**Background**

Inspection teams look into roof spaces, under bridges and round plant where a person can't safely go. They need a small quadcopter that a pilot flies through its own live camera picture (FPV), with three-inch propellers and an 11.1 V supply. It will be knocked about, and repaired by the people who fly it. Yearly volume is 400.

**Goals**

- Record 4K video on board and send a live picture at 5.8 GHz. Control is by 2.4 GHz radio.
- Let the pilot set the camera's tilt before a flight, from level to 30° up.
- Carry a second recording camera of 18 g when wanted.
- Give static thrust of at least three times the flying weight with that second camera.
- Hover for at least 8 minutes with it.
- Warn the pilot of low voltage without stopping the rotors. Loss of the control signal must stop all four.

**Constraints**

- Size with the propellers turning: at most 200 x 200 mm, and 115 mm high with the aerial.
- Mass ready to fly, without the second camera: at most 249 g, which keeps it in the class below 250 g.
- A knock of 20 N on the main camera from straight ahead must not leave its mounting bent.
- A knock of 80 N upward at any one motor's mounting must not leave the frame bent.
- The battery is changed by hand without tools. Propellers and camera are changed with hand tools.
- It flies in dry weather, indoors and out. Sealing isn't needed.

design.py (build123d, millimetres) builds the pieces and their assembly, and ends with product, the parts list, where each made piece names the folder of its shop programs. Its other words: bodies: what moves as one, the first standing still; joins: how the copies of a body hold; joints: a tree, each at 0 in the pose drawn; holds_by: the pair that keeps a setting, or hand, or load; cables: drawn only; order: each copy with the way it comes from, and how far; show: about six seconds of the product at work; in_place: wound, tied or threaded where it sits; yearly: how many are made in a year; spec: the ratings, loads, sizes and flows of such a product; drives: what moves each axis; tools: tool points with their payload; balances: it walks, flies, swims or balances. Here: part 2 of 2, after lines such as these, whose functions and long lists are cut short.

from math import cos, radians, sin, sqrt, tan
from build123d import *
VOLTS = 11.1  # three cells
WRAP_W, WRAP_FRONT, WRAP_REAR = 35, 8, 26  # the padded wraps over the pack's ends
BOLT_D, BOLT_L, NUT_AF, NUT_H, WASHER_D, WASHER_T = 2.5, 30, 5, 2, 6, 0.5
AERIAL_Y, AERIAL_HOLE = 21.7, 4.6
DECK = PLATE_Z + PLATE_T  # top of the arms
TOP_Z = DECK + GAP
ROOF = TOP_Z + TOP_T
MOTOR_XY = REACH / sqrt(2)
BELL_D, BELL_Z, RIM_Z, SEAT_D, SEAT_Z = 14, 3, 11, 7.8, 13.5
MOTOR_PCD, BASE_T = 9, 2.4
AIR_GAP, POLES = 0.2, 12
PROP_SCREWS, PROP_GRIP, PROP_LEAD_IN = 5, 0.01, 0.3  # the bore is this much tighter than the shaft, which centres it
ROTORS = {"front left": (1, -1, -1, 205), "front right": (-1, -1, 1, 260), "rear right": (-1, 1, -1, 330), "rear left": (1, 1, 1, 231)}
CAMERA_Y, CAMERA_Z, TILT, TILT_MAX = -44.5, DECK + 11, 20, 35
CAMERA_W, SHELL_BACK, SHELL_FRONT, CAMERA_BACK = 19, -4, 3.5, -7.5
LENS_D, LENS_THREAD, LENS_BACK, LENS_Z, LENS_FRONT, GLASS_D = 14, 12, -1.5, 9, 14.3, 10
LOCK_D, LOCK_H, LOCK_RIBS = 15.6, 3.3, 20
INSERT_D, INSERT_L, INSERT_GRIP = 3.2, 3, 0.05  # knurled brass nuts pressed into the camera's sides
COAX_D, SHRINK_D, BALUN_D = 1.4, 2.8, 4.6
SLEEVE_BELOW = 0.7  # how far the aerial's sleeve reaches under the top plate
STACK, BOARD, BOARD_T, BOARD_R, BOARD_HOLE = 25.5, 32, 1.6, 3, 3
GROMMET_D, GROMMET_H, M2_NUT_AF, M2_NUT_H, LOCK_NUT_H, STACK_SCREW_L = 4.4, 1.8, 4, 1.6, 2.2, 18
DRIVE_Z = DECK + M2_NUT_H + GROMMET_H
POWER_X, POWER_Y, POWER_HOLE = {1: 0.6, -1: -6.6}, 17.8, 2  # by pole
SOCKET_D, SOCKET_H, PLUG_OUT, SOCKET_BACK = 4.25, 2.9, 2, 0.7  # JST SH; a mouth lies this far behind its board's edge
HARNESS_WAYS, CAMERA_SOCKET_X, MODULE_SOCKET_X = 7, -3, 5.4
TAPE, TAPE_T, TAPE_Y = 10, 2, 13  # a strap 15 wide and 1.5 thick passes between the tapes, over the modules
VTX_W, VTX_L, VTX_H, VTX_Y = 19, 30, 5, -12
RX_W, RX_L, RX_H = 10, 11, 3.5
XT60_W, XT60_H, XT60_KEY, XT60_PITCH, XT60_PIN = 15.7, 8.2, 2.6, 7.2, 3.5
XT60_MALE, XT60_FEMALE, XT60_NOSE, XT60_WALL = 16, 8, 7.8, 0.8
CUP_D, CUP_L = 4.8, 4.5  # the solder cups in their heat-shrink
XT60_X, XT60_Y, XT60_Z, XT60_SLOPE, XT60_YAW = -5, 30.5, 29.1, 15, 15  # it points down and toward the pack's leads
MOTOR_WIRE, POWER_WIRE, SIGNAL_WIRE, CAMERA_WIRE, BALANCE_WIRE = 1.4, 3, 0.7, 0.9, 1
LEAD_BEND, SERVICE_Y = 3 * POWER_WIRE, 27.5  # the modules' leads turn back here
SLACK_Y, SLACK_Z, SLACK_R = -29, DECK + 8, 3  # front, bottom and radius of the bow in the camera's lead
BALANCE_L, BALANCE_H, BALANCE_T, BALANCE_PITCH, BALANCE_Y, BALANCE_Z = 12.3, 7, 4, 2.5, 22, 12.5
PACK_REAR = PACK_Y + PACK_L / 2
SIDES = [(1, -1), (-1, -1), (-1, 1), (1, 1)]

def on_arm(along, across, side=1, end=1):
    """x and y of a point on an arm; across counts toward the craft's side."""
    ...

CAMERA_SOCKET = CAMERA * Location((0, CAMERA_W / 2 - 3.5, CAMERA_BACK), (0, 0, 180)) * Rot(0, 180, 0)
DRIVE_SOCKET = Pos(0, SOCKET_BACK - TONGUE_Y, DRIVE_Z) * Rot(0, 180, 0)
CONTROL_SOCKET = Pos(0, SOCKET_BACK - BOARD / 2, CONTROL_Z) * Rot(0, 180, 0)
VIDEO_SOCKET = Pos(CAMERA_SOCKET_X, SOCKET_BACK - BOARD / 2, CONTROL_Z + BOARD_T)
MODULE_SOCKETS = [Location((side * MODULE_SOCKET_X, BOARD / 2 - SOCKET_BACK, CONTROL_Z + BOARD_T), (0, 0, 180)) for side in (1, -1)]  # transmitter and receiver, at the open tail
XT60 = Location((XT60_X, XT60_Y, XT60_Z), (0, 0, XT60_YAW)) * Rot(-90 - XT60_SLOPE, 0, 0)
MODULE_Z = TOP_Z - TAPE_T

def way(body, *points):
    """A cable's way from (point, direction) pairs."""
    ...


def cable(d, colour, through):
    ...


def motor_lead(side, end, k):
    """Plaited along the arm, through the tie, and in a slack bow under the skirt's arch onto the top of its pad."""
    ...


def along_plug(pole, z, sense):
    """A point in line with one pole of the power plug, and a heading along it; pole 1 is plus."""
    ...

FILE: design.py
def power_lead(pole):
    """From the plug in its bracket to the drive board."""
    return way("frame", along_plug(pole, -CUP_L, -1), ((POWER_X[pole], POWER_Y, DRIVE_Z + BOARD_T + POWER_WIRE / 2), (0, -1, 0)))


def pack_lead(pole):
    """From the pack's plug in a half turn down to the pack: too short to reach a propeller."""
    start, out = along_plug(pole, XT60_MALE + XT60_FEMALE + CUP_L, 1)
    centre, back = start + LEAD_BEND * Plane(XT60).y_dir, Vector(sin(radians(XT60_YAW)), -cos(radians(XT60_YAW)), 0)
    low = centre - Vector(0, 0, LEAD_BEND)
    return way("frame", (start, out), (centre - LEAD_BEND * back, DOWN), (low, back), ((XT60_X + pole * XT60_PITCH / 2, PACK_REAR, low.Z), (0, -1, 0)))


def balance_lead(k):
    """Out of the balance plug, back along the pack's flank and in at its end."""
    y, r, flank = BALANCE_Y + BALANCE_PITCH * (1.5 - k), 3.4 + 1.1 * k, (WRAP_W + BALANCE_WIRE) / 2
    return way("frame", ((flank + 1.2, y, BALANCE_Z), DOWN), ((flank + 0.2, y + r, BALANCE_Z - r), (0, 1, 0)), ((flank - 1.4, PACK_REAR + 0.2, BALANCE_Z - r), (-1, 0.8, 0)))


def u_turn(x, start, turn, end):
    """A wire that leaves a plug at start (y, z), turns up and over at y = turn, and comes back to end."""
    (y0, z0), (y1, z1), out = start, end, 1 if turn > start[0] else -1
    return way("frame", ((x, y0, z0), (0, out, 0)), ((x, turn, z0), (0, out, 0)), ((x, turn + out * (z1 - z0) / 2, (z0 + z1) / 2), UP), ((x, turn, z1), (0, -out, 0)), ((x, y1, z1), (0, -out, 0)))


def plug_end(socket):
    """y and z where the wires leave a JST SH plug."""
    return tuple((socket * Pos(0, -PLUG_OUT, 1.5)).position)[1:]


def harness_wire(k):
    return u_turn((HARNESS_WAYS - 1) / 2 - k, plug_end(DRIVE_SOCKET), plug_end(DRIVE_SOCKET)[0] - 1, plug_end(CONTROL_SOCKET))


def module_wire(socket, k, y, high):
    """From a plug at the tail into a module's rear end, with slack to lift the roof off its bolts."""
    return u_turn(socket.position.X + 1.5 - k, plug_end(socket), SERVICE_Y, (y, MODULE_Z - high / 2))


def camera_wire(k):
    """Over the camera's back and down in a bow under the transmitter, with slack to tilt the camera level and to unplug it."""
    top, up = (CAMERA_SOCKET * Pos(k, -PLUG_OUT, 1.5)).position, Vector(0, sin(radians(TILT)), cos(radians(TILT)))
    return way("camera", (top, up)) + way("frame", ((k - 0.5, -30.4, ROOF - 4), (-0.2, 1, 0)), ((k - 1.5, -27.8, ROOF - 7), (-0.2, -0.1, -1)),
                                           ((k - 2, SLACK_Y, SLACK_Z + SLACK_R), (-0.1, 0, -1)), ((k - 2.5, SLACK_Y + SLACK_R, SLACK_Z), (-0.1, 1, 0)),
                                           ((CAMERA_SOCKET_X + k, *plug_end(VIDEO_SOCKET)), (0, 1, 0)))


def copies(piece, count=1, first=1):
    return [f"{piece}-{k}" for k in range(first, first + count)]


def tapped(d, pitch, start, end, male=False):
    return {"male": male, "d": d, "pitch": pitch, "from": list(start), "to": list(end)}


def m2_screw(length):
    return {"bought": f"button head socket screw M2 x {length}, ISO 7380 form, with nylon locking patch", "material": "steel", "finish": "blackened steel",
            "grams": round(0.06 + 0.02 * length, 2), "threads": [tapped(2, 0.4, (0, 0, 0), (0, 0, -length), True)]}


def unit(name, material, finish, grams, **more):
    return {"bought": name, "material": material, "finish": finish, "grams": grams, **more}


MOTOR = "brushless outrunner motor 1106, 4500 KV, shaft 1.5, 11.1 V, 8 A for 10 s"
FPV_CAMERA = "4K FPV camera 19 mm with recorder and M12 lens, 5 V 2 W"
PACK = "lithium polymer battery pack 3S 11.1 V 1000 mAh 40C, with XT60 and balance plugs"
PROPELLER = "three-blade propeller 3 x 1.8 inch, T-mount for a 1.5 shaft, "
COLOURS = ("red", "black", "yellow", "white")
PROPS = ["Propeller CW-1", "Propeller CCW-1", "Propeller CW-2", "Propeller CCW-2"]
UP, DOWN, PLUG_AXIS = [0, 0, 1], [0, 0, -1], list(Plane(XT60).z_dir)


def motor_fixed(k):
    return [f"Motor {piece}-{k + 1}" for piece in ("base", "stator", "winding", "lead sleeve")] + copies("Motor bearing outer ring", 2, 2 * k + 1)


def motor_turning(k):
    return [f"Motor {piece}-{k + 1}" for piece in ("bell cap", "flux ring", "shaft", "shim", "clip")] + copies("Motor bearing inner ring", 2, 2 * k + 1) + copies("Motor magnet", POLES, POLES * k + 1)


CAMERA_UNIT = [f"Camera {piece}-1" for piece in ("shell", "boards", "lens", "glass", "lock ring", "socket", "menu socket")] + copies("Camera insert", 2)

product = {
    "name": "CS-Pride three-inch FPV quadcopter",
    "yearly": 400,
    "pieces": {
        "Bottom plate": {"folder": "bottom_plate", "material": "aluminium 7075-T6", "finish": "black anodised"},
        "Top plate": {"folder": "top_plate", "material": "aluminium 7075-T6", "finish": "black anodised"},
        "Spacer": {"folder": "spacer", "material": "aluminium 6061-T6", "finish": "black anodised"},
        "Left cheek": {"folder": "left_cheek", "material": "PA12", "finish": "black plastic"},
        "Right cheek": {"folder": "right_cheek", "material": "PA12", "finish": "black plastic"},
        "Left skirt": {"folder": "left_skirt", "material": "PA12", "finish": "black plastic"},
        "Right skirt": {"folder": "right_skirt", "material": "PA12", "finish": "black plastic"},
        "Aerial bush": {"folder": "aerial_bush", "material": "PA12", "finish": "black plastic"},
        "Tail bracket": {"folder": "tail_bracket", "material": "PA12", "finish": "black plastic"},
        "Drive board": {"folder": "drive_board", "material": "FR4", "finish": "black plastic"},
        "Flight controller": {"folder": "flight_controller", "material": "FR4", "finish": "black plastic"},
        "Battery pad": {"folder": "battery_pad", "material": "foam", "finish": "black rubber"},
        "Grip sheet": {"folder": "grip_sheet", "material": "rubber", "finish": "black rubber"},
        "Propeller CW": unit(PROPELLER + "clockwise", "PC", "#797b70 plastic", 1),  # smoke tinted and half clear
        "Propeller CCW": unit(PROPELLER + "anticlockwise", "PC", "#797b70 plastic", 1),
        "Motor base": unit(MOTOR, "aluminium 7075", "black anodised", 0.6, threads=[tapped(2, 0.4, (x, y, 0), (x, y, BASE_T)) for x, y in (on_arm(MOTOR_PCD / 2, 0, sx, sy) for sx, sy in SIDES)]),
        "Motor stator": unit(MOTOR, "silicon steel", "steel", 1.9),
        "Motor winding": unit(MOTOR, "copper", "#4a3626 paint", 1.3),
        "Motor lead sleeve": unit(MOTOR, "polyolefin", "black rubber", 0.2),
        "Motor bearing outer ring": unit(MOTOR, "bearing steel", "steel", 0.09),  # 681XZZ, 1.5 x 4 x 2; balls and shields are left out
        "Motor bearing inner ring": unit(MOTOR, "bearing steel", "steel", 0.04),
        "Motor bell cap": unit(MOTOR, "aluminium 7075", "#3a3c3c paint", 0.5, threads=[tapped(2, 0.4, (side * PROP_SCREWS / 2, 0, SEAT_Z), (side * PROP_SCREWS / 2, 0, SEAT_Z - 3)) for side in (1, -1)]),
        "Motor flux ring": unit(MOTOR, "steel", "#1d1f21 paint", 1.2),
        "Motor magnet": unit(MOTOR, "neodymium", "nickel", 0.1),
        "Motor shaft": unit(MOTOR, "hardened steel", "steel", 0.25),
        "Motor shim": {"bought": MOTOR, "material": "brass", "finish": "brass"},
        "Motor clip": unit(MOTOR, "spring steel", "blackened steel", 0.01),
        "Camera shell": unit(FPV_CAMERA, "ABS", "black plastic", 1.8, threads=[tapped(LENS_THREAD, 0.5, (0, 0, SHELL_FRONT), (0, 0, SHELL_BACK))]),
        "Camera insert": unit(FPV_CAMERA, "brass", "brass", 0.13, threads=[tapped(2, 0.4, (0, 0, 0), (0, 0, -INSERT_L))]),
        "Camera boards": unit(FPV_CAMERA, "FR4", "#151815 plastic", 4.5),
        "Camera lens": unit(FPV_CAMERA, "aluminium", "black anodised", 4, threads=[tapped(LENS_THREAD, 0.5, (0, 0, LENS_Z - 0.6), (0, 0, LENS_BACK), True)]),
        "Camera glass": unit(FPV_CAMERA, "glass", "#30343c plastic", 0.5),
        "Camera lock ring": unit(FPV_CAMERA, "ABS", "black plastic", 0.3, threads=[tapped(LENS_THREAD, 0.5, (0, 0, SHELL_FRONT), (0, 0, SHELL_FRONT + LOCK_H))]),
        "Camera socket": unit(FPV_CAMERA, "nylon", "black plastic", 0.1),
        "Camera menu socket": unit(FPV_CAMERA, "nylon", "black plastic", 0.1),
        "Frame bolt": {"bought": f"ISO10642 M{BOLT_D}x{BOLT_L}", "finish": "blackened steel"},
        "Frame nut": {"bought": f"ISO4032 M{BOLT_D}", "finish": "blackened steel"},  # frame and stack nuts are set with threadlocker
        "Washer": {"bought": f"ISO7089 M{BOLT_D}", "finish": "blackened steel"},
        "Stack nut": {"bought": "ISO4032 M2", "finish": "blackened steel"},
        "Lock nut": {"bought": "ISO10511 M2"},
        "Stack screw": {"bought": f"ISO10642 M2x{STACK_SCREW_L}", "finish": "blackened steel"},
        "Motor screw": m2_screw(5),
        "Propeller screw": m2_screw(8),
        "Camera screw": m2_screw(4),
        "Grommet": unit("silicone damping grommet M2 for a 3 mm hole in a 1.6 mm board", "silicone", "blue rubber", 0.06),
        "Cable tie": unit("cable tie 2.5 x 100, nylon, 80 N", "pa66", "black plastic", 0.3, flexible=True),
        "Capacitor": unit("polymer capacitor 330 uF 25 V, 6.3 x 11, leads sleeved", "aluminium", "#20242c plastic", 0.5),
        "Temperature sensor": unit("NTC chip thermistor 10 kohm, 0805", "ceramic", "black plastic", 0.01),
        "Harness socket": unit("JST SH socket, 7 ways, SM07B-SRSS-TB", "nylon", "white plastic", 0.15),
        "Harness plug": unit("JST SH plug, 7 ways, SHR-07V-S", "nylon", "white plastic", 0.1),
        "Module socket": unit("JST SH socket, 4 ways, SM04B-SRSS-TB", "nylon", "white plastic", 0.1),
        "Module plug": unit("JST SH plug, 4 ways, SHR-04V-S", "nylon", "white plastic", 0.05),
        "Video socket": unit("JST SH socket, 3 ways, SM03B-SRSS-TB", "nylon", "white plastic", 0.1),
        "Video plug": unit("JST SH plug, 3 ways, SHR-03V-S", "nylon", "black plastic", 0.05),
        "USB socket": unit("micro USB type B socket", "stainless steel", "steel", 0.3),
        "Foam tape": unit("double-sided foam tape 10 x 10 x 2", "foam", "black rubber", 0.1),
        "Video transmitter": unit("5.8 GHz video transmitter module in heat-shrink, 25 to 400 mW, 5 V 2 W", "FR4 in polyolefin", "#262827 plastic", 6),
        "Receiver": unit("2.4 GHz radio receiver module in heat-shrink, serial, 5 V 0.3 W", "FR4 in polyolefin", "black plastic", 1),
        "Aerial": unit("5.8 GHz sleeved dipole aerial, 50 ohm, U.FL plug", "coax in polyolefin", "black rubber", 1.6),  # its tail is one of the cables, and the plug is left out
        "Battery": unit(PACK, "lithium polymer cells in heat-shrink", "#141617 plastic", 90),
        "Balance plug": unit(PACK, "nylon", "#d8cfc8 plastic", 0.4),
        "Battery plug": unit(PACK, "nylon and brass", "black plastic", 3.5),
        "Power plug": unit("XT60 plug, male, 30 A, 60 A in bursts", "nylon and brass", "black plastic", 3.3),
        "Battery strap": unit("hook-and-loop battery strap 10 x 150", "fabric", "black fabric", 1.5, flexible=True),
    },
    "bodies": {
        "frame": ["Bottom plate-1"],
        **{f"{name} rotor": motor_turning(k) + [PROPS[k]] + copies("Propeller screw", 2, 2 * k + 1) for k, name in enumerate(ROTORS)},
        "camera": CAMERA_UNIT + copies("Camera screw", 2) + ["Video plug-2"],
    },
    "joins": [
        ["Battery pad-1", "Bottom plate-1", "glue"], ["Grip sheet-1", "Battery pad-1", "glue"],
        *[[prop, f"Motor shaft-{k}", "press"] for k, prop in enumerate(PROPS, 1)],
        # The camera comes assembled: its boards are screwed to the shell and its glass is held by a ring
        ["Camera boards-1", "Camera shell-1", "glue"], ["Camera glass-1", "Camera lens-1", "glue"], *[[socket, "Camera boards-1", "solder"] for socket in ("Camera socket-1", "Camera menu socket-1")],
        *[[insert, "Camera shell-1", "press"] for insert in copies("Camera insert", 2)],
        ["Battery strap-1", "Battery-1", "tie"], ["Battery strap-1", "Bottom plate-1", "tie"],  # it closes by 35 mm of hook and loop
        *[[tie, "Bottom plate-1", "tie"] for tie in copies("Cable tie", 4)],
        ["Capacitor-1", "Drive board-1", "solder"], ["Harness socket-1", "Drive board-1", "solder"], ["Temperature sensor-1", "Drive board-1", "solder"],
        *[[piece, "Tail bracket-1", "glue"] for piece in ("Capacitor-1", "Power plug-1", "Spacer-3", "Spacer-4")],
        *[[socket, "Flight controller-1", "solder"] for socket in ("Harness socket-2", "Video socket-1", *copies("Module socket", 2), "USB socket-1")],
        # Plugs hold by their sprung contacts and pull out by hand
        *[[f"{lead} plug-{k}", f"{lead} socket-{k}", "press"] for lead in ("Harness", "Module") for k in (1, 2)],
        ["Video plug-1", "Video socket-1", "press"], ["Video plug-2", "Camera socket-1", "press"], ["Power plug-1", "Battery plug-1", "press"],
        *[[tape, piece, "glue"] for tape, module in (("Foam tape-1", "Video transmitter-1"), ("Foam tape-2", "Receiver-1")) for piece in ("Top plate-1", module)],
        ["Aerial bush-1", "Top plate-1", "glue"], ["Aerial-1", "Aerial bush-1", "glue"],
    ],
    "joints": [
        *[{"name": name, "type": "hinge", "on": "frame", "moves": f"{name} rotor", "at": [side * MOTOR_XY, end * MOTOR_XY, DECK], "axis": [0, 0, sense]} for name, (side, end, sense, _) in ROTORS.items()],
        # Slacken both camera screws to set the tilt; tight, they clamp the camera's flat sides to the cheeks. It has no stop, and is flown from level to TILT_MAX
        {"name": "camera tilt", "type": "hinge", "on": "frame", "moves": "camera", "at": [0, CAMERA_Y, CAMERA_Z], "axis": [-1, 0, 0], "holds_by": ["Camera screw-1", "Left cheek-1"]},
    ],
    # Direct drive: 4500 rpm/V gives 2.1 mN m an ampere. Full throttle is 8 A, 16 mN m, 34,500 rpm and 2.2 N a rotor; hovering with the payload takes 5 mN m.
    "drives": [{"joint": name, "by": [f"Motor stator-{k + 1}", f"Motor flux ring-{k + 1}"], "rated": 0.011, "peak": 0.016, "speed": 207000, "brake": False} for k, name in enumerate(ROTORS)],
    "tools": [{"on": "Top plate-1", "at": [0, 0, ROOF], "payload_kg": 0.018}],  # a second camera, strapped through the slots
    "balances": True,  # it flies
    # Rails. Pack: 11.1 V (12.6 full), 33 A at most, by an XT60 (30 A, 60 in bursts) and two 16 AWG leads to the drive board; on by a 2 A fuse and the harness to the flight controller, 0.5 A.
    # 5 V, 2 A: the flight controller's converter, for camera, video transmitter and receiver, 1 A together. 3.3 V: a regulator on each board, for its controllers and the gyro.
    # Motors: each has a channel of the drive board (12 A) and three 26 AWG leads; its throttle comes by the harness. No brakes or encoders: the idle phase's voltage is sensed.
    # Current: a shunt in the pack's minus reports by the harness, and the flight controller holds the sum to 33 A. A channel whose rotor is blocked senses no voltage and switches off.
    # Temperature: one channel's controller reads the drive board's thermistor and reports back along its throttle wire. The flight controller eases the throttle from 90 degrees C and never stops the rotors for it.
    # Camera: 5 V, ground and video. Transmitter: 5 V, ground, video with overlay and control; coax to the aerial. Receiver: 5 V, ground and a serial pair. Each has a keyed plug.
    # Stop: the radio's arming switch, or loss of its signal, cuts all four drives; the XT60 plug isolates.
    # Like every flight pack it has no protection board and no main fuse, so nothing switches off in the air. The flight controller runs down to 5.5 V; it warns in the video at 10.5 V and eases the throttle under 9.6 V.
    "cables": [
        *[cable(MOTOR_WIRE, "black", motor_lead(side, end, k)) for side, end in SIDES for k in range(3)],
        *[cable(POWER_WIRE, colour, lead(pole)) for lead in (pack_lead, power_lead) for pole, colour in ((1, "red"), (-1, "black"))],
        *[cable(BALANCE_WIRE, "black" if k else "red", balance_lead(k)) for k in range(4)],
        *[cable(SIGNAL_WIRE, ("red", "black", *["white"] * 5)[k], harness_wire(k)) for k in range(HARNESS_WAYS)],
        *[cable(CAMERA_WIRE, colour, camera_wire(k)) for k, colour in ((-1, "red"), (0, "black"), (1, "black"))],
        *[cable(SIGNAL_WIRE, colour, module_wire(socket, k, *end)) for socket, end in zip(MODULE_SOCKETS, ((VTX_Y + VTX_L / 2, VTX_H), (TAPE_Y + RX_L / 2, RX_H))) for k, colour in enumerate(COLOURS)],
        cable(COAX_D, "black", way("frame", ((0, AERIAL_Y, TOP_Z - SLEEVE_BELOW), DOWN), ((0.8, AERIAL_Y - 4.3, TOP_Z - SLEEVE_BELOW - 4.3), (0.2, -1, 0)), ((2, VTX_Y + VTX_L / 2, MODULE_Z - VTX_H / 2), (0, -1, 0)))),
        # The receiver's aerial lies under the roof behind the left skirt, out of the propellers' reach
        cable(SIGNAL_WIRE, "black", way("frame", ((RX_W / 2 - MODULE_SOCKET_X, TAPE_Y, MODULE_Z - 1.2), (1, 0, 0)), ((12, 4, MODULE_Z - 1.2), (0.2, -1, 0)), ((12.5, -10, MODULE_Z - 1.2), (0, -1, 0)))),
    ],
    "order": [
        {"put": ["Bottom plate-1"]},
        {"put": copies("Frame bolt", 4), "from": DOWN, "travel": 35},
        {"put": copies("Frame nut", 4), "from": UP, "travel": 30},
        {"put": copies("Stack screw", 4), "from": DOWN, "travel": 25},
        {"put": copies("Stack nut", 4), "from": UP, "travel": 20},
        *[{"put": motor_fixed(k) + motor_turning(k), "from": UP, "travel": 20} for k in range(4)],
        {"put": copies("Motor screw", 16), "from": DOWN, "travel": 10},
        {"put": ["Battery pad-1"], "from": DOWN, "travel": 10},
        {"put": ["Grip sheet-1"], "from": DOWN, "travel": 10},
        {"group": "drive", "steps": [
            {"put": ["Drive board-1"]},
            {"put": ["Harness socket-1", "Capacitor-1"], "from": DOWN, "travel": 10},
            {"put": ["Temperature sensor-1"], "from": UP, "travel": 10},
            {"put": copies("Grommet", 4), "from": UP, "travel": 10},
            {"put": ["Tail bracket-1"], "from": [0, 1, 0], "travel": 15},
            {"put": ["Power plug-1"], "from": PLUG_AXIS, "travel": 18}]},
        {"put": ["@drive"], "from": UP, "travel": 30},  # the motor leads are now soldered to it from above
        {"put": copies("Cable tie", 4), "in_place": "tied"},
        {"group": "control", "steps": [
            {"put": ["Flight controller-1"]},
            {"put": ["Harness socket-2"], "from": DOWN, "travel": 10},
            {"put": ["Video socket-1", "USB socket-1"] + copies("Module socket", 2), "from": UP, "travel": 10},
            {"put": copies("Grommet", 4, 5), "from": UP, "travel": 10}]},
        {"put": ["@control"], "from": UP, "travel": 25},
        {"put": copies("Lock nut", 4), "from": UP, "travel": 20},
        {"put": copies("Harness plug", 2) + ["Video plug-1"], "from": [0, -1, 0], "travel": 15},
        {"put": copies("Spacer", 4), "from": UP, "travel": 30},
        {"put": ["Left skirt-1", "Right skirt-1"], "from": UP, "travel": 30},
        {"group": "roof", "steps": [
            {"put": ["Top plate-1"]},
            {"put": ["Aerial bush-1"], "from": DOWN, "travel": 10},
            {"put": copies("Foam tape", 2), "from": DOWN, "travel": 10},
            {"put": ["Video transmitter-1", "Receiver-1"], "from": DOWN, "travel": 10},
            {"put": ["Aerial-1"], "from": UP, "travel": 10}]},
        {"put": ["@roof"], "from": UP, "travel": 20},
        {"put": copies("Module plug", 2), "from": [0, 1, 0], "travel": 20},
        {"group": "nose", "steps": [
            {"put": CAMERA_UNIT},
            {"put": ["Left cheek-1"], "from": [1, 0, 0], "travel": 10},
            {"put": ["Right cheek-1"], "from": [-1, 0, 0], "travel": 10},
            {"put": ["Camera screw-1"], "from": [1, 0, 0], "travel": 8},
            {"put": ["Camera screw-2"], "from": [-1, 0, 0], "travel": 8}]},
        {"put": ["@nose"], "from": UP, "travel": 30},
        {"put": copies("Washer", 4), "from": UP, "travel": 10},
        {"put": copies("Frame nut", 4, 5), "from": UP, "travel": 10},
        {"put": ["Video plug-2"], "from": [0, sin(radians(TILT)), cos(radians(TILT))], "travel": 4},
        {"put": PROPS, "from": UP, "travel": 15},
        {"put": copies("Propeller screw", 8), "from": UP, "travel": 12},
        {"put": ["Battery-1", "Balance plug-1"], "from": DOWN, "travel": 25},
        {"put": ["Battery strap-1"], "in_place": "threaded"},
        {"put": ["Battery plug-1"], "from": PLUG_AXIS, "travel": 10},
    ],
    "show": [
        {"move": {"camera tilt": -TILT}, "seconds": 0.7},
        {"move": {"camera tilt": TILT_MAX - TILT}, "seconds": 0.8},
        {"move": {name: 360 for name in ROTORS}, "seconds": 1.2},
        {"move": {name: 2160 for name in ROTORS}, "seconds": 2.5, "steady": True},
        {"move": {**{name: 2520 for name in ROTORS}, "camera tilt": 0}, "seconds": 1},
    ],
    "spec": {"grams": 249, "volts": VOLTS},
}
